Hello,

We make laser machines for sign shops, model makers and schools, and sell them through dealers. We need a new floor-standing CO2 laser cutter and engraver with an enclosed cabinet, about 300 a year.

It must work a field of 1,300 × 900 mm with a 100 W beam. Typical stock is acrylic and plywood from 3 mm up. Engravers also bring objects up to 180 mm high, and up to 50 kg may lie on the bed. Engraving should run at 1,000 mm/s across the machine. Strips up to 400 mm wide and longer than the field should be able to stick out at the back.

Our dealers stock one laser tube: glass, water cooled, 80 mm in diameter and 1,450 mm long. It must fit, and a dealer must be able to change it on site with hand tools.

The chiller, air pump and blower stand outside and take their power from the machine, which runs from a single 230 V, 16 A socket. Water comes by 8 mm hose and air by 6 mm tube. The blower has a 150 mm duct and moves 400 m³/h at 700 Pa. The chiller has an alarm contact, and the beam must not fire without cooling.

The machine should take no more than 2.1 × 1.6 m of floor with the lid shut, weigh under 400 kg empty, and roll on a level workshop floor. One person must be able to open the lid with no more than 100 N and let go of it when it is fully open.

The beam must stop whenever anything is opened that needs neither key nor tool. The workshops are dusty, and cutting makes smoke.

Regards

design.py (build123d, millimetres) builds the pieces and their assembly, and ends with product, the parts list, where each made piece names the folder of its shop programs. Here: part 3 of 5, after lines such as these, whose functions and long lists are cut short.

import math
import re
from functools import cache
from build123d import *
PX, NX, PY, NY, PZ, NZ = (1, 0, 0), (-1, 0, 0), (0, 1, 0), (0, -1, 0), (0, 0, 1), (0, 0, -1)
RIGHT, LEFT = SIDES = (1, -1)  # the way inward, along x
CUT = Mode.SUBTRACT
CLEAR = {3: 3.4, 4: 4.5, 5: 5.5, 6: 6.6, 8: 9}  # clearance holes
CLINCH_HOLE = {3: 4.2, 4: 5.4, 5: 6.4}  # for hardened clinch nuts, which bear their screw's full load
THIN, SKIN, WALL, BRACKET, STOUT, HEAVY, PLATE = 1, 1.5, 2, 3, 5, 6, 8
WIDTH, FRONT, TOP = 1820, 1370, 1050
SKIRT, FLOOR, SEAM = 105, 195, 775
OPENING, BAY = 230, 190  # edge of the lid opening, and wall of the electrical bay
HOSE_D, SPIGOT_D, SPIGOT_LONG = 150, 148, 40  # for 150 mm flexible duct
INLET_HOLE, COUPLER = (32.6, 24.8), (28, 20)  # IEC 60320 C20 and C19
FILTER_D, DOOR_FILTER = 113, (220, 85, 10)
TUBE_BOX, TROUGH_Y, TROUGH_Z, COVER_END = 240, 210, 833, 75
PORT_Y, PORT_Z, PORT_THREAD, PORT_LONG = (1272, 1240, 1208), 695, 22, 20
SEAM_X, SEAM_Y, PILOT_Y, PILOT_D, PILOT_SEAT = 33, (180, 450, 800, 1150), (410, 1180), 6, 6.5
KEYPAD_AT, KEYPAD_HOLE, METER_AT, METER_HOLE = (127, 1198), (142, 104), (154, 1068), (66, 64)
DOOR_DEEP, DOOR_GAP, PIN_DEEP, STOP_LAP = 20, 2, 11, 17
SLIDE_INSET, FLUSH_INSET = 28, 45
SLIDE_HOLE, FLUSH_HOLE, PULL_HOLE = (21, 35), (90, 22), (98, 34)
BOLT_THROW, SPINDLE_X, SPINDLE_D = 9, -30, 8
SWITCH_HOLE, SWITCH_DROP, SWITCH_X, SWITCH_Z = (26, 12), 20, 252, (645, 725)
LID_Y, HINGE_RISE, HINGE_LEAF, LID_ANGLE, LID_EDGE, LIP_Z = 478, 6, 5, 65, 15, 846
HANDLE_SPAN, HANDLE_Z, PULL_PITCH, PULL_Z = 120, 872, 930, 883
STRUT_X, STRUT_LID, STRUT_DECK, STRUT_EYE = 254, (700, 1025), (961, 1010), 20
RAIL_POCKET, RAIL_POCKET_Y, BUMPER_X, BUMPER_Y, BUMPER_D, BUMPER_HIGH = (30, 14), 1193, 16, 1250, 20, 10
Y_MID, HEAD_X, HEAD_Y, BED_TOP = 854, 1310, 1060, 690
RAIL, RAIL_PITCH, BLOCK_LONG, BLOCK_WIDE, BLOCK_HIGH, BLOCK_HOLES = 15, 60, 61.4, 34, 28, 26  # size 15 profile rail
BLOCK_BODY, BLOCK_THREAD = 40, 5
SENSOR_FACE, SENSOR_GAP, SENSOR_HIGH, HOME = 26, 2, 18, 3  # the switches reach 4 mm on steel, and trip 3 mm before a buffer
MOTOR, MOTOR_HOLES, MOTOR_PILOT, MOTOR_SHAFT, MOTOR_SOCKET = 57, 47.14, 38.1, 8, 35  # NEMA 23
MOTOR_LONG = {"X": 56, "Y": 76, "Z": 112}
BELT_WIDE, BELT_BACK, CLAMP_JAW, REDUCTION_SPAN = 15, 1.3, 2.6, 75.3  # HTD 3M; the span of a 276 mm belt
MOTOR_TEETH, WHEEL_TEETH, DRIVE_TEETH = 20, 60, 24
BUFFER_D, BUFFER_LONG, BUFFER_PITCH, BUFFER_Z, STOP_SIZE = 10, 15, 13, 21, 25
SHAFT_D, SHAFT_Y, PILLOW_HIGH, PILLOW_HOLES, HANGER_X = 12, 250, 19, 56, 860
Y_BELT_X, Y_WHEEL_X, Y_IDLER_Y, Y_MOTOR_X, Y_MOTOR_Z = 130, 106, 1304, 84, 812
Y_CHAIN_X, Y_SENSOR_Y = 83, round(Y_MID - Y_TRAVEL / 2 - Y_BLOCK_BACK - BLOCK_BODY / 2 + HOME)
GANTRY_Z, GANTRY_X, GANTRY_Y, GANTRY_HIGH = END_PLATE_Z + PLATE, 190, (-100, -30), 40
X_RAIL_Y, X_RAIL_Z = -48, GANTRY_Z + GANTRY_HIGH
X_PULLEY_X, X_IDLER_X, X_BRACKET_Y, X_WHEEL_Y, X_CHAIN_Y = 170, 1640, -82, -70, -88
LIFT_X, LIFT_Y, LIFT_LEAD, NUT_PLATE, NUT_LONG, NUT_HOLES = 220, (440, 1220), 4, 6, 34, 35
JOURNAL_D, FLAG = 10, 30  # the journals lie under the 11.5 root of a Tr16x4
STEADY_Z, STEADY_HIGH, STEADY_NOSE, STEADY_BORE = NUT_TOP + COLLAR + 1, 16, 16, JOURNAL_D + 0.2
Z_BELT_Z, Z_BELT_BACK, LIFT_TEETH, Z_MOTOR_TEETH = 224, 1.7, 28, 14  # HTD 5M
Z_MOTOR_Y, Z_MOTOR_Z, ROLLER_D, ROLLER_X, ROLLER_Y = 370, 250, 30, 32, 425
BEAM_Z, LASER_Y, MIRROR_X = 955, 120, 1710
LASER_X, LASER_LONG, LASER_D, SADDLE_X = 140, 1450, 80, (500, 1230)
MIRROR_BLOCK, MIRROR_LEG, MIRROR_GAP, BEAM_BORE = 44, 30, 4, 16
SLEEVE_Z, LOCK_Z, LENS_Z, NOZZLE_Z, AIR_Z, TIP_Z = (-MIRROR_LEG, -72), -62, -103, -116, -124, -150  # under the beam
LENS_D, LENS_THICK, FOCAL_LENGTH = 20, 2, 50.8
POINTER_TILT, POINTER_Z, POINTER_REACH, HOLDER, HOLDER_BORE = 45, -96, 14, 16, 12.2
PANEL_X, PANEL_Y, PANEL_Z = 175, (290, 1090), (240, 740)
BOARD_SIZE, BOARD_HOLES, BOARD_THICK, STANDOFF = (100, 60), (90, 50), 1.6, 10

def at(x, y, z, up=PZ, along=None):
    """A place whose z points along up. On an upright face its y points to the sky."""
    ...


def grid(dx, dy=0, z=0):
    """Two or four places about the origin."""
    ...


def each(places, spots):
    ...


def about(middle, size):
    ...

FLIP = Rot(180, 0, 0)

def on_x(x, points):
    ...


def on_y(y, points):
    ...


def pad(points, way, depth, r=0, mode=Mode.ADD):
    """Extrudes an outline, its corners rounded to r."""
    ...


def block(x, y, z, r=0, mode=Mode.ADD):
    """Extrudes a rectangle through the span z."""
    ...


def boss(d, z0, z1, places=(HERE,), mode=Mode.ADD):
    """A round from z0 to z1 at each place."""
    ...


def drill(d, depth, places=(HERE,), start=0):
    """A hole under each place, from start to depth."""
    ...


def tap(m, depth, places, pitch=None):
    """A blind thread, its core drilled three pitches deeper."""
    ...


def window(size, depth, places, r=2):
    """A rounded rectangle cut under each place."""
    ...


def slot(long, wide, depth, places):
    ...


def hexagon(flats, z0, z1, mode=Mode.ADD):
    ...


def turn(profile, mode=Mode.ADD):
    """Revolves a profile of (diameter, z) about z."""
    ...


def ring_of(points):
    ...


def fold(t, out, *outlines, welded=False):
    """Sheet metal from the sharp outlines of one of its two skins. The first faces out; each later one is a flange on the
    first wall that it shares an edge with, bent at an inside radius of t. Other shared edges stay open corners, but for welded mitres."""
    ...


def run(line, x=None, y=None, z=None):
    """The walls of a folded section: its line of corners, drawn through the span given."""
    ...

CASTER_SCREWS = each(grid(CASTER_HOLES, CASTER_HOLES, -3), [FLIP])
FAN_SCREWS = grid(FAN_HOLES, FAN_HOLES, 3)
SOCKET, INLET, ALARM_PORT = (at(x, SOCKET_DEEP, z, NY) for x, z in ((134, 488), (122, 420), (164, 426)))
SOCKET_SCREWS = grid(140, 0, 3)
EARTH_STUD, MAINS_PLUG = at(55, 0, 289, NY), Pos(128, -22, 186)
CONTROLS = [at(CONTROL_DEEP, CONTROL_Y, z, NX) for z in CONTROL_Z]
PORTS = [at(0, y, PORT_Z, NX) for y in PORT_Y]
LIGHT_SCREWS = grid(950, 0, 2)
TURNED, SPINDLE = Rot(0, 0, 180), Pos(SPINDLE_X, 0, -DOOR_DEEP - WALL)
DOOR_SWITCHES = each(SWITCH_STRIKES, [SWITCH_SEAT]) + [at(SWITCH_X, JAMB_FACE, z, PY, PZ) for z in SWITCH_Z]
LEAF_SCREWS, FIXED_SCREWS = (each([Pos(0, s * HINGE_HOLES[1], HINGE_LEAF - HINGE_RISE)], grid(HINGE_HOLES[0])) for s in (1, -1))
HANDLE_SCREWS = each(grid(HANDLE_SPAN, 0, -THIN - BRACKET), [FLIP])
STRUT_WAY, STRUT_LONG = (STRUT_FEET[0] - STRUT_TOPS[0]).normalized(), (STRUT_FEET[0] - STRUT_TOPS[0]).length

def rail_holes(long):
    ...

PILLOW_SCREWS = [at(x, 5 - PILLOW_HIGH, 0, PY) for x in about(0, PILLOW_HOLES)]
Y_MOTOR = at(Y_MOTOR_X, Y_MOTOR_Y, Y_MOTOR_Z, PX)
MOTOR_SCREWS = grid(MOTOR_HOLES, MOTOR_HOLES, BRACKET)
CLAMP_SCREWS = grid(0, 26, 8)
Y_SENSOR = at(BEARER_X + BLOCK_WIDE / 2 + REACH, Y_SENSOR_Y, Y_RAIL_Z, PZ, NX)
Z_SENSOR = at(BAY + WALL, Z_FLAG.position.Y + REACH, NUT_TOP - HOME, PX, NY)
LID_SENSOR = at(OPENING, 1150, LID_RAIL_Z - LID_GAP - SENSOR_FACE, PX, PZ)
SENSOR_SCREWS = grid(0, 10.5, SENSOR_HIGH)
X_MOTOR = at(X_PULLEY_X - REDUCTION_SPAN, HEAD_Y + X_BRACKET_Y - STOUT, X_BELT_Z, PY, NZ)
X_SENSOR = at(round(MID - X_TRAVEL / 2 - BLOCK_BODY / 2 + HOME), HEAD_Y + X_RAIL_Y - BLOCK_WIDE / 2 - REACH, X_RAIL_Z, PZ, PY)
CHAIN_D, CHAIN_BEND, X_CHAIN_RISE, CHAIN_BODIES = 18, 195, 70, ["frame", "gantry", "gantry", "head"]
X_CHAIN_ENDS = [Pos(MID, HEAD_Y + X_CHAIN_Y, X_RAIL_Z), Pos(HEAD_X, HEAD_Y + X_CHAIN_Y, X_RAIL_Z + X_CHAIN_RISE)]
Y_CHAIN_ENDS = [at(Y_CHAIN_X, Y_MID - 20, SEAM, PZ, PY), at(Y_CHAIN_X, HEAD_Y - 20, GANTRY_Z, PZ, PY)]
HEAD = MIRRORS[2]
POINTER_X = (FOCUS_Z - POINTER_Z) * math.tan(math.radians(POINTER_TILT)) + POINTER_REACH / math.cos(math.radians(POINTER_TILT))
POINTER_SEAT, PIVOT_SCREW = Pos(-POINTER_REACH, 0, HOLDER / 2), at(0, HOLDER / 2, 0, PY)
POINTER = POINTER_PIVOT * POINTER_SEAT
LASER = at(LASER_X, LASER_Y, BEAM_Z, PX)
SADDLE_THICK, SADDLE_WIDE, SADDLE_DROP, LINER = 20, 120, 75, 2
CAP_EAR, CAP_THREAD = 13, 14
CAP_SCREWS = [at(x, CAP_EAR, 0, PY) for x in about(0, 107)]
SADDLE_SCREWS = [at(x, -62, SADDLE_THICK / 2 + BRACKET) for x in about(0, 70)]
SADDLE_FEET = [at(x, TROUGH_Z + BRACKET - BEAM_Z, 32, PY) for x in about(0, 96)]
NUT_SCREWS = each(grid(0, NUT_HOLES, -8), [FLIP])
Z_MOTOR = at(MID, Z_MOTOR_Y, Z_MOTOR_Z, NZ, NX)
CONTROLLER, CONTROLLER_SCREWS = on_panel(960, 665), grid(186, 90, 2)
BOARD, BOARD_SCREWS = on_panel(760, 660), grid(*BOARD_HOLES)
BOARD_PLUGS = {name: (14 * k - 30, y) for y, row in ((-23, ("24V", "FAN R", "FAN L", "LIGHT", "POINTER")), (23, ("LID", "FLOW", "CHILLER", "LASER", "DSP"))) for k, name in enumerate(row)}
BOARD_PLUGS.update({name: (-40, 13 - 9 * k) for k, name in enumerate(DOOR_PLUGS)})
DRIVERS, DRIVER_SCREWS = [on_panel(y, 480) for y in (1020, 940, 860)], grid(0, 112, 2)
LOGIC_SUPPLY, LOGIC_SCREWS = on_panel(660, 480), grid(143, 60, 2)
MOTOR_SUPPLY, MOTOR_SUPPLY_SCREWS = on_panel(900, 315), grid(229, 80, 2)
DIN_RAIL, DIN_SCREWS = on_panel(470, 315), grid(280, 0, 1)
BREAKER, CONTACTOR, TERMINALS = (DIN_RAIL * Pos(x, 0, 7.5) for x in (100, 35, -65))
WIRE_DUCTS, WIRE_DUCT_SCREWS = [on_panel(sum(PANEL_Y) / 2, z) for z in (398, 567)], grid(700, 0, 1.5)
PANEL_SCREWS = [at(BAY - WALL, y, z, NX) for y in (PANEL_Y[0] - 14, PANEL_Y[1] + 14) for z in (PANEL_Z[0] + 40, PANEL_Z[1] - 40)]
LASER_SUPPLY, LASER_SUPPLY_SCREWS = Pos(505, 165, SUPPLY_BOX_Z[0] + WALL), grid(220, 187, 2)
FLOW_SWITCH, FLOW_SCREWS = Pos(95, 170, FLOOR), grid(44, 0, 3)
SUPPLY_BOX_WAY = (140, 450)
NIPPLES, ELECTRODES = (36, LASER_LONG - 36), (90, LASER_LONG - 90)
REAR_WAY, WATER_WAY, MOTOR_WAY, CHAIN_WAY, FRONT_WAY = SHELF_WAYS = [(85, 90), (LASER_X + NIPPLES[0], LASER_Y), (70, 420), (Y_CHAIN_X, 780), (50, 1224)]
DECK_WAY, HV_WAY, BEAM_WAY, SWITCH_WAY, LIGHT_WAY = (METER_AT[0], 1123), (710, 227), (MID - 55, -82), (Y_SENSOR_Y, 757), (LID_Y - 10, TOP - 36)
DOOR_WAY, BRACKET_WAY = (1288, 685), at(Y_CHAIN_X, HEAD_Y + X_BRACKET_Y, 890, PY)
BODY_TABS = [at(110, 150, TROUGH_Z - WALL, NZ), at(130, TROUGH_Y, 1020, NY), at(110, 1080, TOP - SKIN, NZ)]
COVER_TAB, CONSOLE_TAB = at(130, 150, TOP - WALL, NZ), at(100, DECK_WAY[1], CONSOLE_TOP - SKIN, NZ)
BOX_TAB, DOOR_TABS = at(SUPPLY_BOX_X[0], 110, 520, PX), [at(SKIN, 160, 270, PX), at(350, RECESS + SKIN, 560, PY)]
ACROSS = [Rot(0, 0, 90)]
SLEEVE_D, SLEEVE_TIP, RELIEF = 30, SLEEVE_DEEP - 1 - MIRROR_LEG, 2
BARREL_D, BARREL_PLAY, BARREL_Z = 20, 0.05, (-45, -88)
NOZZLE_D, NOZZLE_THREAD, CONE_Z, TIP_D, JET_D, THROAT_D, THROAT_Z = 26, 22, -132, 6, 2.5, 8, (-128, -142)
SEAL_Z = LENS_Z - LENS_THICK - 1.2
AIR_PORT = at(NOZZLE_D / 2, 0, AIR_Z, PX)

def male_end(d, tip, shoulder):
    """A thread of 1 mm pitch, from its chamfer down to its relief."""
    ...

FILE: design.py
def make_lens_tube():
    """Slides in the sleeve to set the focus."""
    d, (top, shoulder), seat = BARREL_D - BARREL_PLAY, BARREL_Z, SEAL_Z + 0.2
    with BuildPart() as p:
        turn([(BEAM_BORE, top), (d - 1, top), (d, top - 0.5), (d, shoulder), (NOZZLE_D - 2, shoulder), (NOZZLE_D, shoulder - 1), (NOZZLE_D, NOZZLE_Z), (BEAM_BORE, NOZZLE_Z)])
        boss(LENS_D + 0.2, seat, LENS_Z, mode=CUT)
        boss(NOZZLE_THREAD + 0.4, seat - RELIEF, seat, mode=CUT)
        boss(NOZZLE_THREAD, NOZZLE_Z, seat, mode=CUT)  # M22 x 1
    return p.part


def make_nozzle():
    with BuildPart() as p:
        turn([(0, SEAL_Z), *male_end(NOZZLE_THREAD, SEAL_Z, NOZZLE_Z), (NOZZLE_D, NOZZLE_Z), (NOZZLE_D, CONE_Z), (TIP_D, TIP_Z), (0, TIP_Z)])
        for d, z in zip((BEAM_BORE, THROAT_D), THROAT_Z):
            turn([(0, SEAL_Z), (d, SEAL_Z), (d, z), (0, z - 0.3 * d)], CUT)
        boss(JET_D, TIP_Z, THROAT_Z[1], mode=CUT)
        drill(5, 8, [AIR_PORT])
    return p.part


ARM_D, ARM_LUG, ARM_SLIT = 36, 8, 2
ARM_SCREW, ARM_PIVOT = at(ARM_LUG, 21.5, POINTER_Z, PX), at(POINTER_X, -HOLDER / 2, POINTER_Z, PY)


def make_pointer_arm():
    """A slit collar on the lens tube, with an ear on which the pointer's holder swivels."""
    z = about(POINTER_Z, PLATE)
    with BuildPart() as p:
        boss(ARM_D, *z)
        block(about(0, 2 * ARM_LUG), (0, 27), z, 2)
        block((POINTER_X - 6, 0), (-HOLDER / 2 - PLATE, -HOLDER / 2), z, 2)
        boss(NOZZLE_D + 0.1, *z, mode=CUT)
        block(about(0, ARM_SLIT), (0, ARM_D), z, mode=CUT)
        drill(CLEAR[4], ARM_LUG, [ARM_SCREW])
        drill(4, 2 * ARM_LUG, [ARM_SCREW])
        drill(4, PLATE, [ARM_PIVOT])
    return p.part


def make_pointer_holder():
    with BuildPart() as p:
        block((-POINTER_REACH - 10, 6), about(0, HOLDER), about(0, HOLDER))
        drill(HOLDER_BORE, HOLDER, [POINTER_SEAT])
        drill(CLEAR[4], HOLDER, [PIVOT_SCREW])
    return p.part


LINER_SQUEEZE = 0.3 * LINER
SADDLE_BORE = LASER_D + 2 * (LINER - LINER_SQUEEZE)


def make_saddle():
    with BuildPart() as p:
        block(about(0, SADDLE_WIDE), (-SADDLE_DROP, 0), about(0, SADDLE_THICK))
        boss(SADDLE_BORE, -SADDLE_THICK, SADDLE_THICK, mode=CUT)
        tap(5, CAP_THREAD, each(CAP_SCREWS, [Pos(0, 0, -CAP_EAR)]))
        drill(5, 30, SADDLE_SCREWS)
    return p.part


def make_saddle_cap():
    with BuildPart() as p:
        with BuildSketch(Plane.XY.offset(-SADDLE_THICK / 2)):
            Circle(SADDLE_BORE / 2 + 5)
            Rectangle(SADDLE_WIDE, 2 * CAP_EAR)
            Circle(SADDLE_BORE / 2, mode=CUT)
            split(bisect_by=Plane.XZ.offset(-1), keep=Keep.BOTTOM)
        extrude(amount=SADDLE_THICK)
        fillet([e for e in p.edges().filter_by(Axis.Z) if abs(e.center().Y - CAP_EAR) < 0.1 and abs(e.center().X) < 50], 4.2)
        drill(CLEAR[5], CAP_EAR, CAP_SCREWS)
    return p.part


def make_saddle_foot():
    """Its slots set the tube's height and its line."""
    z, floor = SADDLE_THICK / 2, TROUGH_Z - BEAM_Z
    with BuildPart() as p:
        fold(BRACKET, NZ, *run([(-46, z), (floor, z), (floor, z + 34)], x=about(0, SADDLE_WIDE)))
        slot(18, 5.6, BRACKET, each(SADDLE_SCREWS, ACROSS))
        slot(14, 5.6, BRACKET, SADDLE_FEET)
    return p.part

# ---------------------------------------------------------------- electrics

def make_electrical_plate():
    (y0, y1), foot = PANEL_Y, BAY - WALL
    with BuildPart() as p:
        fold(WALL, NX, *run([(foot, y0 - 26), (foot, y0), (PANEL_X, y0), (PANEL_X, y1), (foot, y1), (foot, y1 + 26)], z=PANEL_Z))
        drill(CLEAR[5], WALL, PANEL_SCREWS)
        drill(CLINCH_HOLE[3], 5, PANEL_M3)
        drill(CLINCH_HOLE[4], 5, PANEL_M4)
    return p.part


PANEL_M3 = each([BOARD], BOARD_SCREWS) + each(DRIVERS, DRIVER_SCREWS)
PANEL_M4 = (each([CONTROLLER], CONTROLLER_SCREWS) + each([LOGIC_SUPPLY], LOGIC_SCREWS) + each([MOTOR_SUPPLY], MOTOR_SUPPLY_SCREWS)
            + each([DIN_RAIL], DIN_SCREWS) + each(WIRE_DUCTS, WIRE_DUCT_SCREWS))


def make_interlock_board():
    with BuildPart() as p:
        block(about(0, BOARD_SIZE[0]), about(0, BOARD_SIZE[1]), (0, BOARD_THICK))
        boss(3.2, 0, BOARD_THICK, BOARD_SCREWS, CUT)
    return p.part


# ---------------------------------------------------------------- bought: fasteners

NYLON_INSERT, CLINCH_BODY, WASHERS = {4: 1.8, 5: 1.5, 8: 2.4}, {3: (6.3, 1.5), 4: (7.9, 2), 5: (8.7, 2)}, {4: (9, 0.8), 5: (10, 1)}
NUTS = {"ISO4032": {3: (5.5, 2.4), 4: (7, 3.2), 5: (8, 4.7)}, "ISO10511": {4: (7, 3.2), 5: (8, 4.7), 8: (13, 6.8)},
        "ISO4035": {4: (7, 2), 5: (8, 2.5), 8: (13, 4), 12: (18, 6), 16: (24, 8)}}  # flats, height


@cache
def make_fastener(name):
    norm, size = name.split()
    d, long = (float(v or 0) for v in re.match(r"M(\d+)x?([\d.]*)", size).groups())
    shank = [(0, -long), (0.77 * d, -long), (d, 0.12 * d - long)]
    with BuildPart() as p:
        if norm in NUTS:
            flats, high = NUTS[norm][d]
            hexagon(flats, 0, high)
            boss(d, 0, high, mode=CUT)
            if norm == "ISO10511":
                turn([(d, high), (0.94 * flats, high), (0.8 * flats, high + NYLON_INSERT[d]), (d, high + NYLON_INSERT[d])])
        elif norm == "CLINCH":
            body, high = CLINCH_BODY[d]
            turn([(d, -0.9), (CLINCH_HOLE[d], -0.9), (CLINCH_HOLE[d], 0), (body, 0), (body, high), (d, high)])
        elif norm == "ISO7089":
            boss(WASHERS[d][0], 0, WASHERS[d][1])
            boss(d + 0.3, 0, WASHERS[d][1], mode=CUT)
        elif norm == "ISO4017":
            turn([*shank, (d, 0), (0, 0)])
            hexagon(NUTS["ISO4032"][d][0], 0, 0.7 * d)
        elif norm == "STUD":
            boss(d, 0, long)
        else:
            cap = {3: 5.5, 4: 7, 5: 8.5, 6: 10, 8: 13}[d]
            head = {"ISO4762": [(d, 0), (cap, 0), (cap, 0.9 * d), (0.9 * cap, d)], "ISO7380": [(d, 0), (1.9 * d, 0), (1.7 * d, 0.25 * d), (0.8 * d, 0.55 * d)],
                    "ISO10642": [(d, -0.62 * d), (2.24 * d, 0)], "ISO4026": [(d, 0)]}[norm]
            turn([*shank, *head, (0, head[-1][1])])
            hexagon(d * (0.8 if norm == "ISO4762" else 0.55), head[-1][1] - 0.45 * d, head[-1][1], CUT)
    return p.part


def make_shoulder_screw():
    with BuildPart() as p:
        turn([(0, 5.5), (13, 5.5), (13, 0), (8, 0), (8, -STRUT_EYE), (6, -STRUT_EYE), (6, -STRUT_EYE - PLATE), (0, -STRUT_EYE - PLATE)])
        hexagon(4, 2.5, 5.5, CUT)
    return p.part


ADJUSTER_THREAD, KNOB_D, KNOB_LONG = 20, 10, 9


def make_adjuster():
    a, end = ADJUSTER_THREAD, ADJUSTER_THREAD + KNOB_LONG
    with BuildPart() as p:
        turn([(0, 0), (2.6, 0), (4, 0.7), (4, a), (KNOB_D - 1, a), (KNOB_D, a + 0.5), (KNOB_D, end - 0.5), (KNOB_D - 1, end), (0, end)])
    return p.part


def make_standoff():
    with BuildPart() as p:
        hexagon(5, 0, STANDOFF)
        boss(3, -5, 0)
        boss(3, STANDOFF - 6, STANDOFF, mode=CUT)
    return p.part


def make_ring(bore, outside, wide):
    with BuildPart() as p:
        turn([(bore, 0), (outside, 0), (outside, wide), (bore, wide)])
    return p.part


def make_pilot_pin():
    with BuildPart() as p:
        turn([(0, -WALL), (PILOT_SEAT, -WALL), (PILOT_SEAT, 0), (PILOT_D, 0), (PILOT_D, 6), (PILOT_D / 2, 10), (0, 10)])
    return p.part


def make_hose_clip():
    band = HOSE_D + 3
    with BuildPart() as p:
        turn([(SPIGOT_D, 10), (HOSE_D + 1, 10), (HOSE_D + 1, 18), (band, 18), (band, 30), (HOSE_D + 1, 30), (HOSE_D + 1, SPIGOT_LONG), (SPIGOT_D, SPIGOT_LONG)])
        block((HOSE_D / 2, band / 2 + 10), about(0, 24), (18, 30), 2)
    return p.part


def make_bushing(hole):
    with BuildPart() as p:
        turn([(hole - 3, -6), (hole, -6), (hole, 0), (hole + 4, 0), (hole + 4, 1), (hole + 3, 1.5), (hole - 3, 1.5)])
    return p.part


TAB_HIGH = 10


def make_earth_tab():
    """A 6.3 mm blade (IEC 61210) on a foot."""
    with BuildPart() as p:
        block((-0.4, 16), about(0, 10), (0, 0.8))
        block(about(0, 0.8), about(0, 6.3), (0, TAB_HIGH))
    return p.part


def make_disc(d, thick):
    with BuildPart() as p:
        boss(d, 0, thick)
    return p.part


def make_o_ring():
    with BuildPart() as p:
        Torus(9.25, 0.75)
    return p.part


# ---------------------------------------------------------------- bought: cabinet hardware

CASTER_WHEEL = at(0, -28, 37.5 - SKIRT, PX)


def make_caster_fork():
    axle = CASTER_WHEEL.position
    with BuildPart() as p:
        block(about(0, 80), about(0, 80), (-3, 0), 6)
        boss(50, -20, -3)
        for x in (-19, 16):
            pad(on_x(x, [(-24, -16), (20, -16), (axle.Y + 11, axle.Z - 9), (axle.Y - 11, axle.Z - 9)]), PX, 3)
        block((-19, 19), (-72, -20), (-26, -23), 4)  # brake pedal
        boss(10, -22, 22, [CASTER_WHEEL])
        drill(CLEAR[6], 3, CASTER_SCREWS)
    return p.part


def make_caster_wheel():
    with BuildPart() as p:
        turn([(10.1, -15.8), (22, -15.8), (24, -8), (54, -8), (56, -14), (70, -14), (75, -9), (75, 9), (70, 14), (56, 14), (54, 8), (24, 8), (22, 15.8), (10.1, 15.8)])
    return p.part


def hinge_leaf(way, knuckles, screws):
    z = (-HINGE_RISE, HINGE_LEAF - HINGE_RISE)
    block(about(0, 50), (way * (HINGE_RISE + 0.2), way * 22), z, 2)
    for x in knuckles:
        block(x, (0, way * 9), z)
        boss(2 * HINGE_RISE, *x, [at(0, 0, 0, PX)])
    with Locations(*screws):
        CounterSinkHole(CLEAR[4] / 2, 4.48, HINGE_RISE, 90)


def make_fixed_leaf():
    with BuildPart() as p:
        hinge_leaf(-1, [(-25, -9), (9, 25)], FIXED_SCREWS)
        boss(5, -9, 9, [at(0, 0, 0, PX)])
    return p.part


def make_moving_leaf():
    with BuildPart() as p:
        hinge_leaf(1, [(-8.8, 8.8)], LEAF_SCREWS)
        boss(5.1, -9, 9, [at(0, 0, 0, PX)], CUT)
    return p.part


def make_handle():
    a = HANDLE_SPAN / 2
    with BuildPart() as p:
        pad(on_y(-10, [(-a - 12, 0), (-a + 9, 0), (-a + 13, 29), (a - 13, 29), (a - 9, 0), (a + 12, 0), (a + 8, 22), (a - 6, 40), (6 - a, 40), (-a - 8, 22)]), PY, 20)
        fillet([e for e in p.edges().filter_by(Axis.Y) if e.center().Z > 1], 6)
        drill(6, 18, HANDLE_SCREWS)
    return p.part


def latch_case(hole, spare=0):
    block(about(0, hole[0]), (spare - hole[1] / 2, hole[1] / 2), (-14, 0), 1)


BOLT_WIDE, BOLT_Y, LATCH_PUSH = 16, (-4, 12), 8


def make_slide_latch():
    """It is set into its hole from outside, and pushed forward until its clip catches."""
    with BuildPart() as p:
        block(about(0, SLIDE_HOLE[0] + 6), about(0, SLIDE_HOLE[1] + 6), (0, 1.5), 2)
        latch_case(SLIDE_HOLE, LATCH_PUSH)
        block(about(0, BOLT_WIDE + 0.2), (BOLT_Y[0] - BOLT_THROW, BOLT_Y[1]), (-14, 1.5), mode=CUT)
    return p.part


def make_latch_bolt():
    """A finger draws it back against its spring; its bevel lets the door be pushed shut."""
    (back, front), catch, tip = BOLT_Y, -DOOR_DEEP - WALL, BOLT_Y[1] + BOLT_THROW - 1
    with BuildPart() as p:
        pad(on_x(-BOLT_WIDE / 2, [(back, 1), (front, 1), (front, catch), (tip, catch), (tip, catch - 1), (front, catch - BOLT_THROW), (back, catch - BOLT_THROW)]), PX, BOLT_WIDE)
        window((13, 13), 10, [Pos(0, sum(BOLT_Y) / 2, 1)], 1)
    return p.part


def make_flush_latch():
    """The lock in its round end frees the lever."""
    wide, lock = FLUSH_HOLE[1] + 7, Pos(FLUSH_HOLE[0] / 2 - 6, 0)
    with BuildPart() as p:
        block((-FLUSH_HOLE[0] / 2 - 3.5, lock.position.X), about(0, wide), (0, 4))
        boss(wide, 0, 4, [lock])
        latch_case(FLUSH_HOLE)
        boss(17, 4, 6, [lock])
        window((2, 8), 6, [lock * Pos(0, 0, 6)], 0.5)
        boss(SPINDLE_D + 0.1, -14, 4, [Pos(SPINDLE_X, 0)], CUT)
    return p.part


def make_latch_lever():
    with BuildPart() as p:
        block((-46, 26), about(0, 22), (4, 8), 2)
        boss(SPINDLE_D, 0, DOOR_DEEP + WALL + 4, [SPINDLE])
        drill(5, 9, [SPINDLE * FLIP])
    return p.part


def make_cam():
    with BuildPart() as p:
        block(about(0, 16), (8, 3 - FLUSH_INSET), (0, BRACKET), 4)
        boss(5.3, 0, BRACKET, mode=CUT)
    return p.part


PLUNGER_D = 7


def make_door_switch():
    with BuildPart() as p:
        block(*(about(0, v + 4) for v in SWITCH_HOLE), (0, 2), 1)
        block(*(about(0, v) for v in SWITCH_HOLE), (-20, 0), 1)
        boss(PLUNGER_D + 0.1, -18, 2, mode=CUT)
    return p.part


def make_door_plunger():
    """The shut door's skin presses it in by 6 mm."""
    tip = DOOR_DEEP - SKIN
    with BuildPart() as p:
        turn([(0, -14), (PLUNGER_D, -14), (PLUNGER_D, tip - 1), (PLUNGER_D - 2, tip), (0, tip)])
    return p.part


def make_bumper():
    with BuildPart() as p:
        turn([(0, -8), (5, -8), (5, 0), (BUMPER_D, 0), (BUMPER_D - 2, BUMPER_HIGH), (0, BUMPER_HIGH)])
    return p.part


def make_pull():
    w, h = PULL_HOLE
    with BuildPart() as p:
        block(about(0, w + 10), about(0, h + 8), (0, 2.5), 3)
        block(about(0, w), about(0, h), (-14, 0), 2)
        window((w - 6, h - 14), 14.5, [Pos(0, -4, 2.5)])
    return p.part


def strut_eye(z):
    boss(16, -STRUT_EYE / 2 + 0.2, STRUT_EYE / 2 - 0.2, [at(0, 0, z, PX)])
    boss(8.1, -STRUT_EYE, STRUT_EYE, [at(0, 0, z, PX)], CUT)


STRUT_END, STRUT_STROKE, PISTON_LONG = 40, 175, 8
STRUT_FLOOR = STRUT_END + 3
PISTON_Z = (STRUT_FLOOR + STRUT_STROKE, STRUT_FLOOR + STRUT_STROKE + PISTON_LONG)


def make_strut_end():
    with BuildPart() as p:
        turn([(0, 5), (11, 5), (11, 14), (17, 17), (17, STRUT_END), (0, STRUT_END)])
        strut_eye(0)
    return p.part


def make_strut_cylinder():
    with BuildPart() as p:
        turn([(0, STRUT_END), (18, STRUT_END), (18, 230), (15, 232), (8.1, 232), (8.1, PISTON_Z[1]), (15, PISTON_Z[1]), (15, STRUT_FLOOR), (0, STRUT_FLOOR)])
    return p.part


def make_strut_rod():
    crown, back = PISTON_Z
    with BuildPart() as p:
        turn([(0, crown), (14.9, crown), (14.9, back), (8, back), (8, STRUT_LONG - 22), (11, STRUT_LONG - 22), (11, STRUT_LONG - 5), (0, STRUT_LONG - 5)])
        strut_eye(STRUT_LONG)
    return p.part


# ---------------------------------------------------------------- bought: guides and drives

def rail_section(play):
    half = [(7.5, -1 if play else 0), (7.5, 4), (5.5, 6), (5.5, 9), (7.5, 11), (7.5, RAIL - 1), (6.5, RAIL)]
    return [(s * (y + play), z + play * (z > 10)) for s in SIDES for y, z in half[::s]]


def make_rail(long):
    with BuildPart() as p:
        pad(on_x(-long / 2, rail_section(0)), PX, long)
        drill(CLEAR[4], RAIL, rail_holes(long))
        boss(7.5, 0, 6, rail_holes(long), CUT)
    return p.part


def make_rail_block():
    with BuildPart() as p:
        block(about(0, BLOCK_BODY), about(0, BLOCK_WIDE), (4.3, BLOCK_HIGH))
        block(about(0, BLOCK_LONG), about(0, BLOCK_WIDE - 1), (4.3, BLOCK_HIGH - 1.5))  # end caps with wipers
        pad(on_x(-BLOCK_LONG / 2, rail_section(0.01)), PX, BLOCK_LONG, mode=CUT)
        drill(4, BLOCK_THREAD, grid(BLOCK_HOLES, BLOCK_HOLES, BLOCK_HIGH))
    return p.part


def make_buffer():
    with BuildPart() as p:
        turn([(0, -6), (4, -6), (4, 0), (BUFFER_D, 0), (BUFFER_D, BUFFER_LONG - 1), (BUFFER_D - 2, BUFFER_LONG), (0, BUFFER_LONG)])
    return p.part


def make_motor(long):
    with BuildPart() as p:
        block(about(0, MOTOR), about(0, MOTOR), (-long, -6))
        chamfer(p.edges().filter_by(Axis.Z), 11)
        block(about(0, MOTOR), about(0, MOTOR), (-6, 0), 4)
        block((MOTOR / 2, MOTOR_SOCKET), about(0, 18), about(10 - long, 9))  # keyed socket
        boss(MOTOR_PILOT, 0, 1.6)
        boss(MOTOR_SHAFT + 0.1, -long + 3, 2, mode=CUT)
        boss(35, -long + 11, -11, mode=CUT)
        drill(4, BRACKET + 6, MOTOR_SCREWS)
    return p.part


def make_rotor(long):
    with BuildPart() as p:
        boss(MOTOR_SHAFT, -long + 4, 32)
        boss(34.6, -long + 11.2, -11.2)
        block(about(0, 8), (3.5, 5), (4, 32), mode=CUT)
    return p.part


HUB_SCREW_Z = 12


def tooth_r(teeth, pitch):
    """Outside radius of an HTD pulley."""
    return teeth * pitch / (2 * math.pi) - {3: 0.38, 5: 0.57}[pitch]


def toothed(teeth, pitch, z=0):
    """A rim for a 15 mm HTD belt, between two flanges."""
    r = tooth_r(teeth, pitch)
    with BuildSketch(Plane.XY.offset(z)) as rim:
        Circle(r)
        with PolarLocations(r - 0.1 * pitch, teeth):
            Circle(0.3 * pitch, mode=CUT)
    extrude(rim.sketch, amount=8, both=True)
    boss(2 * r + 4.8, -0.5, 0.5, [Pos(0, 0, z - 8.5), Pos(0, 0, z + 8.5)])


def make_pulley(teeth, pitch, bore, hub, top=17, foot=9):
    with BuildPart() as p:
        toothed(teeth, pitch)
        boss(hub, 9, top)
        boss(bore + 4, -foot, -8)
        boss(bore + 0.02, -foot, top, mode=CUT)
        boss(4, 0, hub, [at(0, 0, HUB_SCREW_Z, PY)], CUT)
    return p.part


def make_stepped_pulley():
    with BuildPart() as p:
        toothed(WHEEL_TEETH, 3, X_WHEEL_Y - X_BRACKET_Y)
        toothed(DRIVE_TEETH, 3, X_RAIL_Y - X_BRACKET_Y)
        boss(24, 20, 26)
        boss(14.05, 0, 50, mode=CUT)
    return p.part


def make_core(bore, z0, z1, w0, w1):
    """The inner rings and spacer of a wheel that runs from w0 to w1 on two ball bearings."""
    with BuildPart() as p:
        turn([(bore, z0), (16, z0), (16, w0 - 0.1), (14, w0 - 0.1), (14, w1 + 0.1), (16, w1 + 0.1), (16, z1), (bore, z1)])
    return p.part


def make_idler():
    with BuildPart() as p:
        toothed(DRIVE_TEETH, 3)
        boss(14.05, -9, 9, mode=CUT)
    return p.part


def make_roller():
    with BuildPart() as p:
        turn([(14.05, -9), (ROLLER_D + 5, -9), (ROLLER_D + 5, -8), (ROLLER_D, -8), (ROLLER_D, 8), (ROLLER_D + 5, 8), (ROLLER_D + 5, 9), (14.05, 9)])
    return p.part


def belt_line(wheels, back):
    """A closed line round wheels (x, y, r), anticlockwise; a negative r lies outside the loop."""
    wheels, spans = [(Vector(x, y), r + back) for x, y, r in wheels], []
    for (a, ra), (b, rb) in ring_of(wheels):
        out = (b - a).normalized().rotate(Axis.Z, -math.degrees(math.acos((ra - rb) / (b - a).length)))
        spans.append((a + out * ra, b + out * rb))
    arcs = [Edge.make_tangent_arc(b, b - a, c) for (a, b), (c, _) in ring_of(spans)]
    return Face(Wire([e for span, arc in zip(spans, arcs) for e in (Edge.make_line(*span), arc)]))


def make_belt(wheels, back=BELT_BACK):
    with BuildPart() as p:
        extrude(belt_line(wheels, back) - belt_line(wheels, 0), amount=BELT_WIDE / 2, both=True)
    return p.part


def make_belt_clamp():
    with BuildPart() as p:
        block(about(0, 12), about(0, 35), (0, 8))
        block(about(0, 12), about(0, BELT_WIDE + 0.4), (CLAMP_JAW, CLAMP_JAW + BELT_BACK + 0.02), mode=CUT)
        drill(CLEAR[4], 8, CLAMP_SCREWS)
    return p.part


def make_pillow_block():
    with BuildPart() as p:
        block(about(0, 71), (-PILLOW_HIGH, 5 - PILLOW_HIGH), (-8, 8))
        block(about(0, 32), (-PILLOW_HIGH, 0), (-7, 7))
        boss(36, -7, 7)
        boss(18.05, -8, 8, mode=CUT)
        drill(7, 5, PILLOW_SCREWS)
    return p.part


def make_pillow_ring():
    with BuildPart() as p:
        turn([(SHAFT_D + 0.02, -8), (21, -8), (21, -7.1), (18, -7.1), (18, 7.1), (21, 7.1), (21, 17), (SHAFT_D + 0.02, 17)])
        boss(4, 0, 11, [at(0, 0, HUB_SCREW_Z, PY)], CUT)
    return p.part


def make_clamp_ring(bore, outside, long):
    with BuildPart() as p:
        turn([(bore, 0), (outside - 1, 0), (outside, 0.5), (outside, long - 0.5), (outside - 1, long), (bore, long)])
        block((0, outside), about(0, 1.5), (0, long), mode=CUT)
    return p.part


def make_lift_screw():
    d, foot, shoulder, top = JOURNAL_D, FLOOR + 3, Z_BELT_Z + 21, STEADY_Z - 0.5
    with BuildPart() as p:
        turn([(0, foot), (d - 1, foot), (d, foot + 0.5), (d, shoulder), (16, shoulder), (16, top), (d, top), (d, top + STEADY_HIGH - 0.5), (d - 1, top + STEADY_HIGH), (0, top + STEADY_HIGH)])
        block(about(0, d), (d / 2 - 0.5, d), about(Z_BELT_Z + HUB_SCREW_Z, 10), mode=CUT)
    return p.part


def make_lift_nut():
    with BuildPart() as p:
        turn([(16.05, 0), (45, 0), (45, -8), (25, -8), (25, -NUT_LONG), (16.05, -NUT_LONG)])
        drill(CLEAR[5], 8, NUT_SCREWS)
    return p.part


def make_chain_end():
    with BuildPart() as p:
        for y in about(0, CHAIN_D + 3):
            block((-9, 14), about(y, 3), (0, CHAIN_D + 4))
            boss(CHAIN_D + 4, -1.5, 1.5, [at(14, y, CHAIN_D / 2 + 2.1, PY)])
        block((-9, 9), about(0, CHAIN_D + 6), (0, 2))
        drill(CLEAR[4], 2, [Pos(0, 0, 2)])
    return p.part


# ---------------------------------------------------------------- bought: laser and electrics

def make_laser_tube():
    """Gas reservoir, water jacket and discharge bore, with an electrode at each end. Water enters below and leaves on top, so no air stays in."""
    end, nipples = LASER_LONG, [at(0, 0, z, way) for z, way in zip(NIPPLES, (NY, PY))]
    with BuildPart() as p:
        turn([(0, 14), (36, 14), (36, 50), (LASER_D, 70), (LASER_D, end - 70), (36, end - 50), (36, end - 14), (0, end - 14)])
        turn([(30, 54), (LASER_D - 5, 73), (LASER_D - 5, end - 73), (30, end - 54)], CUT)
        turn([(14, 24), (26, 24), (26, end - 24), (14, end - 24)], CUT)
        boss(10, 14, end - 14, mode=CUT)
        boss(9, 14, 38, nipples)
        boss(6, 10, 38, nipples, CUT)
        boss(4, LASER_D / 2 - 1, LASER_D / 2 + 12, [at(0, 0, z, NX) for z in ELECTRODES])
    return p.part


def make_anode_cap():
    with BuildPart() as p:
        turn([(4, 0), (20, 0), (20, 16), (10, 24), (0, 24), (0, 12), (4, 12)])
    return p.part


def make_pointer():
    with BuildPart() as p:
        turn([(0, 4), (15, 4), (15, 0), (12, 0), (12, -30), (5, -30), (5, -27), (0, -27)])
    return p.part


AIR_HOSE = at(0, 0, 10.5, PY)


def make_air_elbow():
    with BuildPart() as p:
        boss(5, -4, 0)
        hexagon(9, 0, 4)
        block(about(0, 12), about(0, 12), (4, 17), 3)
        boss(11, 6, 20, [AIR_HOSE])
        boss(2.5, -4, 11, mode=CUT)
        boss(6, -2, 20, [AIR_HOSE], CUT)
    return p.part


def make_sensor():
    with BuildPart() as p:
        block((-10, SENSOR_FACE), about(0, SENSOR_HIGH), (0, SENSOR_HIGH), 1)
        drill(3.2, SENSOR_HIGH, SENSOR_SCREWS)
    return p.part


def make_fan():
    with BuildPart() as p:
        block(about(0, 120), about(0, 120), (-25 - SKIN, -SKIN), 6)
        boss(116, -23 - SKIN, 0, mode=CUT)
        with BuildSketch(Plane.XY.offset(-20)) as ports:
            Circle(58)
            Circle(21, mode=CUT)
            Rectangle(120, 5, mode=CUT)
            Rectangle(5, 120, mode=CUT)
        extrude(ports.sketch, amount=-10, mode=CUT)
        drill(4.4, 30, FAN_SCREWS)
    return p.part


def make_impeller():
    with BuildPart() as p:
        boss(42, -23 - SKIN, -5)
        with Locations(*[Rot(0, 0, 360 / 7 * k) * Pos(36, 0, -14) * Rot(32, 0, 0) for k in range(7)]):
            Box(38, 26, 1.2)
    return p.part


def make_fan_guard():
    with BuildPart() as p:
        block(about(0, 122), about(0, 122), (0, 3), 5)
        turn([(114, 3), (120, 3), (117, 8), (114, 8)])
        boss(114, 0, 3, mode=CUT)
        with BuildSketch(Plane.XY.offset(5)) as grille:
            for d in range(104, 30, -13):
                Circle(d / 2)
                Circle(d / 2 - 2.2, mode=CUT)
            Circle(15)
            for angle in range(0, 180, 45):
                Rectangle(115.5, 2.6, angle)
        extrude(grille.sketch, amount=3)
        drill(CLEAR[4], 3, FAN_SCREWS)
    return p.part


def make_door_filter():
    """Lies behind the slots of the rear door, with an edge all round for its hook tape."""
    long, high, thick = DOOR_FILTER
    with BuildPart() as p:
        block(about(0, long), about(69, high), (-SKIN - thick, -SKIN))
    return p.part


def make_socket_plate():
    with BuildPart() as p:
        block(about(0, 158), about(0, 76), (0, 9), 7)
        fillet(p.edges().group_by(Axis.Z)[-1], 3)
        block(about(0, 120), about(0, 50), (-22, 0), 2)
        outlets = [Pos(40 * k, 0, 9) for k in (-1, 0, 1)]
        window((5, 13), 8, each(outlets, [Pos(0, 9)]), 1)
        window((9, 5), 8, each(outlets, [Pos(-10, -11), Pos(10, -11)]), 1)
        drill(CLEAR[3], 3, SOCKET_SCREWS)
        boss(7, 0, 6, SOCKET_SCREWS, CUT)
    return p.part


def make_inlet():
    with BuildPart() as p:
        block(*(about(0, v + 4) for v in INLET_HOLE), (0, 3), 2)
        block(*(about(0, v) for v in INLET_HOLE), (-22, 0), 2)
        block(*(about(0, v) for v in COUPLER), (-14, 3), 2, CUT)
    return p.part


def make_cord_coupler():
    with BuildPart() as p:
        block(*(about(0, v) for v in COUPLER), (-14, 24), 2)
        turn([(0, 24), (14, 24), (9, 42), (0, 42)])
    return p.part


def make_mains_plug():
    with BuildPart() as p:
        turn([(0, 0), (10, 0), (14, -24), (0, -24)])
        boss(36, -12, 14, [at(0, 0, -38, NX)])
        boss(4.8, 14, 33, [at(0, 0, z, NX) for z in about(-38, 19)])
    return p.part


def make_panel_part(thread, long, rim, high, bore=0):
    """A round fitting for a panel hole: a rim in front, a thread behind."""
    with BuildPart() as p:
        turn([(0, -long), (thread, -long), (thread, 0), (rim, 0), (rim, high - 1), (rim - 2, high), (0, high)])
        if bore:
            drill(bore, 8, [Pos(0, 0, high)])
    return p.part


def make_data_port(mouth):
    with BuildPart() as p:
        turn([(0, -PORT_LONG), (PORT_THREAD, -PORT_LONG), (PORT_THREAD, 0), (25, 0), (25, 2), (23, 3), (0, 3)])
        window(mouth, 12, [Pos(0, 0, 3)], 0.5)
    return p.part


def make_panel_nut():
    with BuildPart() as p:
        hexagon(25, 0, 3)
        boss(PORT_THREAD, 0, 3, mode=CUT)
    return p.part


def make_bulkhead(tip):
    with BuildPart() as p:
        hexagon(17, 0, 5)
        boss(12, -12, 0)
        turn([(0, 5), (tip, 5), (tip, 14), (tip + 1.5, 14), (tip - 0.5, 22), (0, 22)])
        boss(8, -28, -12)
        boss(6, -28, 22, mode=CUT)
    return p.part


def make_mushroom():
    with BuildPart() as p:
        turn([(0, -14), (22, -14), (22, 0), (30, 0), (30, 10), (22, 10), (22, 20), (40, 22), (40, 30), (30, 35), (14, 37), (0, 37)])
    return p.part


def make_contact_block():
    with BuildPart() as p:
        block(about(0, 30), about(0, 36), (-40, 0), 2)
        drill(22, 14)
    return p.part


def instrument(hole):
    block(about(0, hole[0] + 6), about(0, hole[1] + 6), (0, 1), 3)
    block(about(0, hole[0]), about(0, hole[1]), (-28, 0), 2)


def make_keypad():
    with BuildPart() as p:
        instrument(KEYPAD_HOLE)
        window((74, 52), 2, [Pos(26, -18, 1)])
        window((14, 11), 0.6, [Pos(-56 + 19 * i, -38 + 19 * j, 1) for i in range(3) for j in range(5)] + [Pos(2 + 18 * i, 32, 1) for i in range(4)])
    return p.part


def make_meter():
    with BuildPart() as p:
        instrument(METER_HOLE)
        window((56, 34), 2, [Pos(0, -9, 1)])
    return p.part


def make_light_bar():
    with BuildPart() as p:
        block(about(0, 970), (-26, -10), (0, 14), 3)
        for place in LIGHT_SCREWS:
            block(about(place.position.X, 14), (-12, 6), (0, 2))
        slot(7, CLEAR[3], 2, LIGHT_SCREWS)
    return p.part


def make_module(w, h, deep, screws, m, strips, vents=0):
    """A cased unit on a flanged base, with terminal strips (x, y, w, h) on its face."""
    reach = [2 * max(abs(tuple(s.position)[k]) for s in screws) + 10 for k in (0, 1)]
    with BuildPart() as p:
        block(about(0, max(w, reach[0])), about(0, max(h, reach[1])), (0, screws[0].position.Z))
        block(about(0, w), about(0, h), (0, deep), 2)
        for x, y, a, b in strips:
            block(about(x, a), about(y, b), (deep, deep + 10))
        if vents:
            slot(h * 0.6, 4, 2, [Pos(10 * (k - vents / 2), 0, deep) * Rot(0, 0, 90) for k in range(vents)])
        drill(CLEAR[m], 5, screws)
    return p.part


def make_laser_supply():
    with BuildPart() as p:
        block(about(0, 280), about(0, 199), (0, 2))
        block(about(0, 280), about(0, 173), (0, 97), 2)
        block((-150, -140), (-60, -25), (12, 26))  # mains terminals
        block((-150, -140), (-10, 35), (12, 26))  # H, L, P, G, IN, 5V
        boss(16, 0, 14, [at(140, 62, 78, PX)])  # high-voltage outlet
        drill(76, 4, [at(140, -12, 48, PX)])  # fan
        window((60, 40), 1, [Pos(-95, 50, 97)])
        drill(CLEAR[4], 2, LASER_SUPPLY_SCREWS)
    return p.part


def make_din_rail():
    with BuildPart() as p:
        pad(on_x(-150, [(-13.5, 0), (13.5, 0), (13.5, 6.5), (17.5, 6.5), (17.5, 7.5), (12.5, 7.5), (12.5, 1), (-12.5, 1), (-12.5, 7.5), (-17.5, 7.5), (-17.5, 6.5), (-13.5, 6.5)]), PX, 300)  # EN 60715, 35 mm
        drill(CLEAR[4], 1, DIN_SCREWS)
    return p.part


def make_din_device(w, h, deep):
    with BuildPart() as p:
        block(about(0, w), about(0, h), (-4, deep - 18))
        block(about(0, w), about(0, h * 0.55), (deep - 18, deep))
        block(about(0, w), about(0, 35), (-4, 0), mode=CUT)
    return p.part


def make_wire_duct():
    with BuildPart() as p:
        block(about(0, 760), about(0, 30), (0, 45))
        block(about(0, 760), about(0, 27), (1.5, 45), mode=CUT)
        window((10, 40), 35, [Pos(20 * k, 0, 45) for k in range(-18, 19)], 1)
        drill(CLEAR[4], 2, WIRE_DUCT_SCREWS)
    return p.part


def make_flow_switch():
    with BuildPart() as p:
        block(about(0, 56), about(0, 20), (0, 3), 3)
        block(about(0, 30), about(0, 50), (0, 40), 3)
        boss(9, -42, 42, [at(0, 0, 22, PY)])
        boss(6, -42, 42, [at(0, 0, 22, PY)], CUT)
        drill(CLEAR[4], 3, FLOW_SCREWS)
    return p.part


# ---------------------------------------------------------------- cables and hoses

def spot(place, x=0, y=0, z=0):
    return tuple((place * Pos(x, y, z)).position)


def cable(d, finish, *legs):
    """Each leg is a body and the corners that the cable takes on it, which are rounded; between two legs it hangs free."""
    through = []
    for body, *corners in legs:
        points = [Vector(c) for c in corners]
        ways = [(b - a).normalized() for a, b in zip(points, points[1:])]
        room = [(b - a).length / (1.1 if k in (0, len(ways) - 1) else 2.05) for k, (a, b) in enumerate(zip(points, points[1:]))]
        marks = [(points[0], ways[0])]
        for k, corner in enumerate(points[1:-1]):
            bend = min(5 * d, room[k], room[k + 1])
            marks += [(corner - ways[k] * bend, ways[k]), (corner + ways[k + 1] * bend, ways[k + 1])]
        through += [[body, [round(v, 1) for v in p], [round(v, 3) for v in way]] for p, way in [*marks, (points[-1], ways[-1])]]
    return {"d": d, "finish": finish, "through": through}


def terminal(place, x, y, z):
    """From a terminal on the electrical plate out into the bay."""
    tx, ty, tz = spot(place, x, y, z)
    return [(tx, ty, tz), (min(tx - 25, 100), ty, tz)]


def plug(name):
    return terminal(BOARD, *BOARD_PLUGS[name], STANDOFF + BOARD_THICK)


def wire(d, finish, start, duct, end, *legs):
    """From start along a wire duct to end, and on through the legs on moving bodies."""
    (ax, ay, _), (bx, by, _), lane = start[-1], end[-1], LANES[duct].pop(0)
    x, z, way = PANEL_X - 8 - 6 * (lane // 3 % 6), spot(WIRE_DUCTS[duct])[2] + 8 * (lane % 3 - 1), math.copysign(40, by - ay)
    inside = [(x, min(max(y, PANEL_Y[0] + 40), PANEL_Y[1] - 40), z) for y in (ay + way, by - way)]
    middle = [(ax, ay, z), *inside, (bx, by, z)] if abs(inside[1][1] - inside[0][1]) > 50 and abs(by - ay) > 130 else []
    return cable(d, finish, ("frame", *start, *middle, *end[::-1]), *legs)


def chain(ends, y=0, z=0, back=25):
    """Through a drag chain: from the fixed end round the bend, and into the moving end."""
    (fixed, moving), mid = ends, CHAIN_D / 2 + 4
    bend = moving * Pos(CHAIN_BEND, y, 0)
    drop = moving.position.Z - fixed.position.Z
    return [spot(fixed, -back, y, mid + z), spot(bend, z=mid + z - drop), spot(bend, z=mid - z), spot(bend, -drop / 2 - 4, 0, mid - z)], [spot(moving, x, y, mid - z) for x in (14, -back)]


def up_y_chain(y, z):
    """From the bay through the shelf into the Y chain, and out of it onto the gantry."""
    ((x, _, high), *bend), (mouth, _) = chain(Y_CHAIN_ENDS, y, z)
    return [*bend[::-1], (x, CHAIN_WAY[1] + z, high), (x, CHAIN_WAY[1] + z, 700)], mouth


def to_head(y, z, end):
    """Through the Y chain, the rear cell of the gantry beam and the X chain."""
    (bay, mouth), ((start, *bend), (last, (_, end_y, end_z))) = up_y_chain(y, z), chain(X_CHAIN_ENDS, y)
    cell, way_x, way_y = GANTRY_Z + 17 + z, BEAM_WAY[0], HEAD_Y + BEAM_WAY[1] + y
    gantry = [mouth, (mouth[0], HEAD_Y - 73, cell), (GANTRY_X + 60, HEAD_Y - 73, cell), (way_x - 22, way_y, cell), (way_x + 14, way_y, start[2]), *bend]
    return bay, ("gantry", *gantry), ("head", last, (HEAD_X - 58, end_y, end_z - 5), *end[::-1])


def riser(k):
    """Down behind the controls into the bay."""
    x, y = FRONT_WAY[0] - 13 + 6 * (k % 4), FRONT_WAY[1] - 4 + 8 * (k // 4)
    return lambda z: [(x, y, z), (x, y, 640)]

def from_box(x, y, z, k):
    """From the laser supply through both walls into the bay."""
    way_y, way_z = SUPPLY_BOX_WAY[0] - 4 + 8 * (k % 2), SUPPLY_BOX_WAY[1] - 8 + 8 * k
    start = spot(LASER_SUPPLY, x, y, z)
    return [start, (start[0] - 35, *start[1:]), (start[0] - 35, way_y, way_z), (90, way_y - 8, way_z)]


def behind_pan(place, deep, y):
    x, y0, z = spot(place, z=-deep)
    return [(x, y0, z), (x, y, z), (80, y + 60, z)]


LOW, HIGH = 0, 1
LANES = [list(range(18)), list(range(54))]
BLACK_WIRE, GREY_WIRE, RED_WIRE, BLUE_WIRE, EARTH_WIRE, HOSE = "black rubber", "grey plastic", "#c8281e rubber", "#4a62a8 plastic", "#c8d060 plastic", "#e4e4de plastic"
CEILING, UNDER_TROUGH = TOP - 22, TROUGH_Z - 11
PIN_Y = LASER_Y - LASER_D / 2
ANODE_X, CATHODE_X = (LASER_X + z for z in ELECTRODES)
WATER_IN, WATER_OUT = (spot(LASER, 0, 38 * way, z) for z, way in zip(NIPPLES, (-1, 1)))
STUD_BACK = spot(EARTH_STUD, z=-6.5)
COVER_LOOP = [(90, y, 965) for y in (194, 179, 175, 160)]  # foot of the slack in the tube cover's earth lead
DOOR_LOOPS = [(36, 260, 255), (36, 260, 210), (45, 60, 210)], [(330, 210, 530), (330, 210, 450), (315, 110, 450)]  # slack to stand each earthed door on the floor
X_SOCKET, Y_SOCKET, Z_SOCKET = (spot(place, MOTOR_SOCKET, 0, 10 - MOTOR_LONG[axis]) for axis, place in zip("XYZ", (X_MOTOR, Y_MOTOR, Z_MOTOR)))
X_MOTOR_BAY, X_MOTOR_OUT = up_y_chain(3.5, 3)
X_SWITCH_BAY, X_SWITCH_OUT = up_y_chain(3.5, -3)
ELBOW, DOT = spot(HEAD * AIR_PORT * AIR_HOSE, z=20), spot(HEAD * POINTER, z=4)
AIR_BAY, *AIR_LEGS = to_head(-3.5, 3, [(HEAD_X - 16, HEAD_Y + 40, 925), (HEAD_X - 58, HEAD_Y + 40, 975)])
DOT_BAY, *DOT_LEGS = to_head(-2, -3, [(HEAD_X - 66, HEAD_Y, 925), (HEAD_X - 60, HEAD_Y, 972)])
SIGNAL, POWER = ([terminal(driver, 0, y, 85) for driver in DRIVERS] for y in (34, -34))


def off_tab(tab, out=25):
    return [spot(tab, z=TAB_HIGH), spot(tab, z=TAB_HIGH + out)]


def through_bracket(x, z):
    """From the Y chain's mouth to the back of the X motor's bracket."""
    return [(Y_CHAIN_X - 4, HEAD_Y - 40, 870 + z), spot(BRACKET_WAY, x, z, 18), spot(BRACKET_WAY, x, z, -28)]


def off_top_switch(k, z):
    x, y, _ = spot(DOOR_SWITCHES[k], z=-30)
    return [spot(DOOR_SWITCHES[k], z=-20), spot(DOOR_SWITCHES[k], z=-30), (x, y, z)]


def off_front_switch(k):
    (_, y, z), (way_y, way_z) = spot(DOOR_SWITCHES[k], z=-14), DOOR_WAY
    return [(SWITCH_X - SWITCH_HOLE[1] / 2, y, z), (208, y, z), (208, way_y, way_z + 8 * k - 20), (90, way_y, way_z + 8 * k - 20)]


def controller(x, row):
    return terminal(CONTROLLER, x, 52 * row, 45)


def block_way(k, row=1):
    return terminal(TERMINALS, 12 * k - 48, 18 * row, 24)


def contactor(x, row):
    return terminal(CONTACTOR, x, 30 * row, 66)


def supply(place, x, y, deep):
    return terminal(place, x, y, deep + 10)


# Rails: 230 V 16 A from the inlet through the residual-current breaker, 5 A of it for the machine and 10 A for the three outlets.
# Behind the contactor: the laser supply (550 W; 24 kV to strike, 23 mA), 48 V 7.3 A for the three drivers (X 3 A, Y 3 A, Z 4.2 A
# a phase) and, through an auxiliary contact, the controller's 24 V 2 A. Always on: 24 V 4.5 A for fans, light, guard switches and
# the contactor's coil; the interlock board makes 5 V 30 mA of it for the pointer. The stop, off and key contacts lie in series with
# that coil, and the start button latches it: the stop cuts drives, beam and controller, which ends the job; X and Y home at the next start, the bed only on command.
# The switches of the lid, both top doors, the front panel and the front strip, the chiller's contact, the flow switch and, behind that,
# the tube cover's switch lie in series with the board's relay, which closes the laser supply's own 5 V protection loop and tells the
# controller. The other doors open only with a key. The three home switches go to the controller. No axis has a brake or an encoder.
CABLES = [
    # Mains
    cable(7, BLACK_WIRE, ("frame", spot(INLET, z=42), (122, -36, 418), (134, -30, 330), spot(MAINS_PLUG, z=40), spot(MAINS_PLUG))),
    cable(6, BLACK_WIRE, ("frame", *behind_pan(INLET, 22, 90), (80, 370, 420), *terminal(BREAKER, 0, 32, 48)[::-1])),
    cable(5, BLACK_WIRE, ("frame", *terminal(BREAKER, 0, -32, 48), (90, 470, 262), *block_way(8, -1)[::-1])),
    cable(5, BLACK_WIRE, ("frame", *block_way(7, -1), *contactor(0, -1)[::-1])),
    wire(5, BLACK_WIRE, block_way(6), LOW, supply(LOGIC_SUPPLY, 56, -26, 30)),
    wire(5, BLACK_WIRE, contactor(-14, 1), LOW, supply(MOTOR_SUPPLY, 98, 36, 50)),
    wire(6, BLACK_WIRE, contactor(14, 1), LOW, from_box(-150, -42, 19, 0)),
    wire(6, BLACK_WIRE, block_way(5), LOW, behind_pan(SOCKET, 22, 90)),
    cable(3, EARTH_WIRE, ("frame", STUD_BACK, (55, 60, 289), (55, 535, 260), *block_way(4, -1)[::-1])),
    cable(3, EARTH_WIRE, ("frame", *off_tab(BODY_TABS[0], 20), (94, 97, 800), (94, 97, 720), (40, 100, 600), (40, 100, 300), STUD_BACK)),
    cable(3, EARTH_WIRE, ("frame", *off_tab(DOOR_TABS[0]), *DOOR_LOOPS[0], (45, 60, 275), STUD_BACK)),
    cable(3, EARTH_WIRE, ("frame", *off_tab(DOOR_TABS[1], 60), *DOOR_LOOPS[1], *off_tab(BOX_TAB)[::-1])),
    cable(3, EARTH_WIRE, ("frame", *off_tab(CONSOLE_TAB, 18), (DECK_WAY[0], DECK_WAY[1] + 11, 1064), (DECK_WAY[0], DECK_WAY[1] + 11, 1014), *off_tab(BODY_TABS[2])[::-1])),
    # The tube cover's lead hangs in a loop, away from the anode, long enough to let the cover lie back on the deck
    cable(3, EARTH_WIRE, ("frame", *off_tab(BODY_TABS[1], 16), *COVER_LOOP[:2]), ("tube cover", *COVER_LOOP[2:], *off_tab(COVER_TAB, 18)[::-1])),
    cable(3, EARTH_WIRE, ("frame", spot(EARTH_STUD, 0, -5, 5), (53, -7, 255), *((51 + dx * s, -5 - 4 * k, z) for k in range(4) for dx, z, s in ((9, 180, 1), (0, 168, 1), (9, 180, -1), (2, 215, 1), (10, 248, -1), (0, 260, 1), (10, 248, 1), (2, 215, -1))))),
    *(wire(4, GREY_WIRE, block_way(k), HIGH, [spot(place, 15, 0, -22), *riser(k)(place.position.Z)]) for k, place in enumerate(CONTROLS)),
    wire(4, GREY_WIRE, contactor(0, 1), LOW, block_way(4)),
    # 48 V and the motors
    *(wire(5, RED_WIRE, supply(MOTOR_SUPPLY, 98, -12 * k, 50), LOW, terminal(driver, 0, -10, 85)) for k, driver in enumerate(DRIVERS)),
    wire(6, BLACK_WIRE, POWER[0], HIGH, X_MOTOR_BAY, ("gantry", X_MOTOR_OUT, *through_bracket(-3, 3), (*X_SOCKET[:2], 880), X_SOCKET)),
    wire(6, BLACK_WIRE, POWER[1], HIGH, [Y_SOCKET, (Y_SOCKET[0], 380, Y_MOTOR_Z), (*MOTOR_WAY, Y_MOTOR_Z - 6), (*MOTOR_WAY, 700)]),
    wire(6, BLACK_WIRE, POWER[2], LOW, [Z_SOCKET, (830, *Z_SOCKET[1:]), (830, 300, FLOOR + 4), (250, 300, FLOOR + 4), (250, 125, FLOOR + 4), (250, 125, 438), (90, 125, 438)]),
    # 24 V and signals
    wire(4, RED_WIRE, supply(LOGIC_SUPPLY, 56, 26, 30), HIGH, plug("24V")),
    wire(4, RED_WIRE, supply(LOGIC_SUPPLY, 56, 14, 30), LOW, contactor(-16, -1)),
    wire(4, RED_WIRE, contactor(16, -1), HIGH, controller(70, -1)),
    wire(4, RED_WIRE, supply(LOGIC_SUPPLY, 56, 2, 30), LOW, block_way(8)),
    *(wire(4, GREY_WIRE, controller(-60 + 30 * k, -1), HIGH, end) for k, end in enumerate(SIGNAL)),
    cable(4, GREY_WIRE, ("frame", *plug("DSP"), *controller(70, 1)[::-1])),
    wire(4, GREY_WIRE, controller(56, -1), HIGH, from_box(-150, 0, 19, 1)),
    wire(3, GREY_WIRE, plug("LASER"), HIGH, from_box(-150, 20, 19, 1)),
    *(cable(4, GREY_WIRE, ("frame", spot(port, z=-PORT_LONG), spot(port, z=-90 + 10 * k), *controller(-66 + 16 * k, 1)[::-1])) for k, port in enumerate(PORTS)),
    wire(4, GREY_WIRE, controller(-10, 1), HIGH, [(DECK_WAY[0] - 10, 1146, 1075), (DECK_WAY[0] - 10, DECK_WAY[1], 1075), (DECK_WAY[0] - 10, DECK_WAY[1], CEILING), *riser(4)(CEILING)]),
    wire(3, BLACK_WIRE, controller(10, -1), HIGH, X_SWITCH_BAY, ("gantry", X_SWITCH_OUT, *through_bracket(4, -4), (120, HEAD_Y - 120, 880), spot(X_SENSOR, -28, 0, 9), spot(X_SENSOR, -10, 0, 9))),
    wire(3, BLACK_WIRE, controller(24, -1), HIGH, [spot(Y_SENSOR, -10, 0, 9), spot(Y_SENSOR, -21, 0, 9), (236, *SWITCH_WAY), (100, *SWITCH_WAY)]),
    wire(3, BLACK_WIRE, controller(38, -1), HIGH, [spot(Z_SENSOR, -10, 0, 9), spot(Z_SENSOR, -35, 0, 9), (201, 556, 790), (201, 380, 790), (206, Y_SENSOR_Y + 5, 760), (100, Y_SENSOR_Y + 5, 760)]),
    wire(3, BLACK_WIRE, plug("LID"), HIGH, [spot(LID_SENSOR, -10, 0, 9), spot(LID_SENSOR, -20, 0, 9), spot(LID_SENSOR, -21, 0, -20), (170, LID_SENSOR.position.Y, CEILING), *riser(5)(CEILING)]),
    wire(3, BLACK_WIRE, plug("TOP R"), HIGH, [*off_top_switch(0, 1005), *riser(9)(1005)]),
    wire(3, BLACK_WIRE, plug("TOP L"), HIGH, [*off_top_switch(1, 1020), (1770, 226, 1020), (1770, 226, 800), (1770, 102, 800), (1690, 102, UNDER_TROUGH), (95, 102, UNDER_TROUGH), (95, 102, 700)]),
    wire(3, BLACK_WIRE, plug("PANEL"), HIGH, off_front_switch(2)),
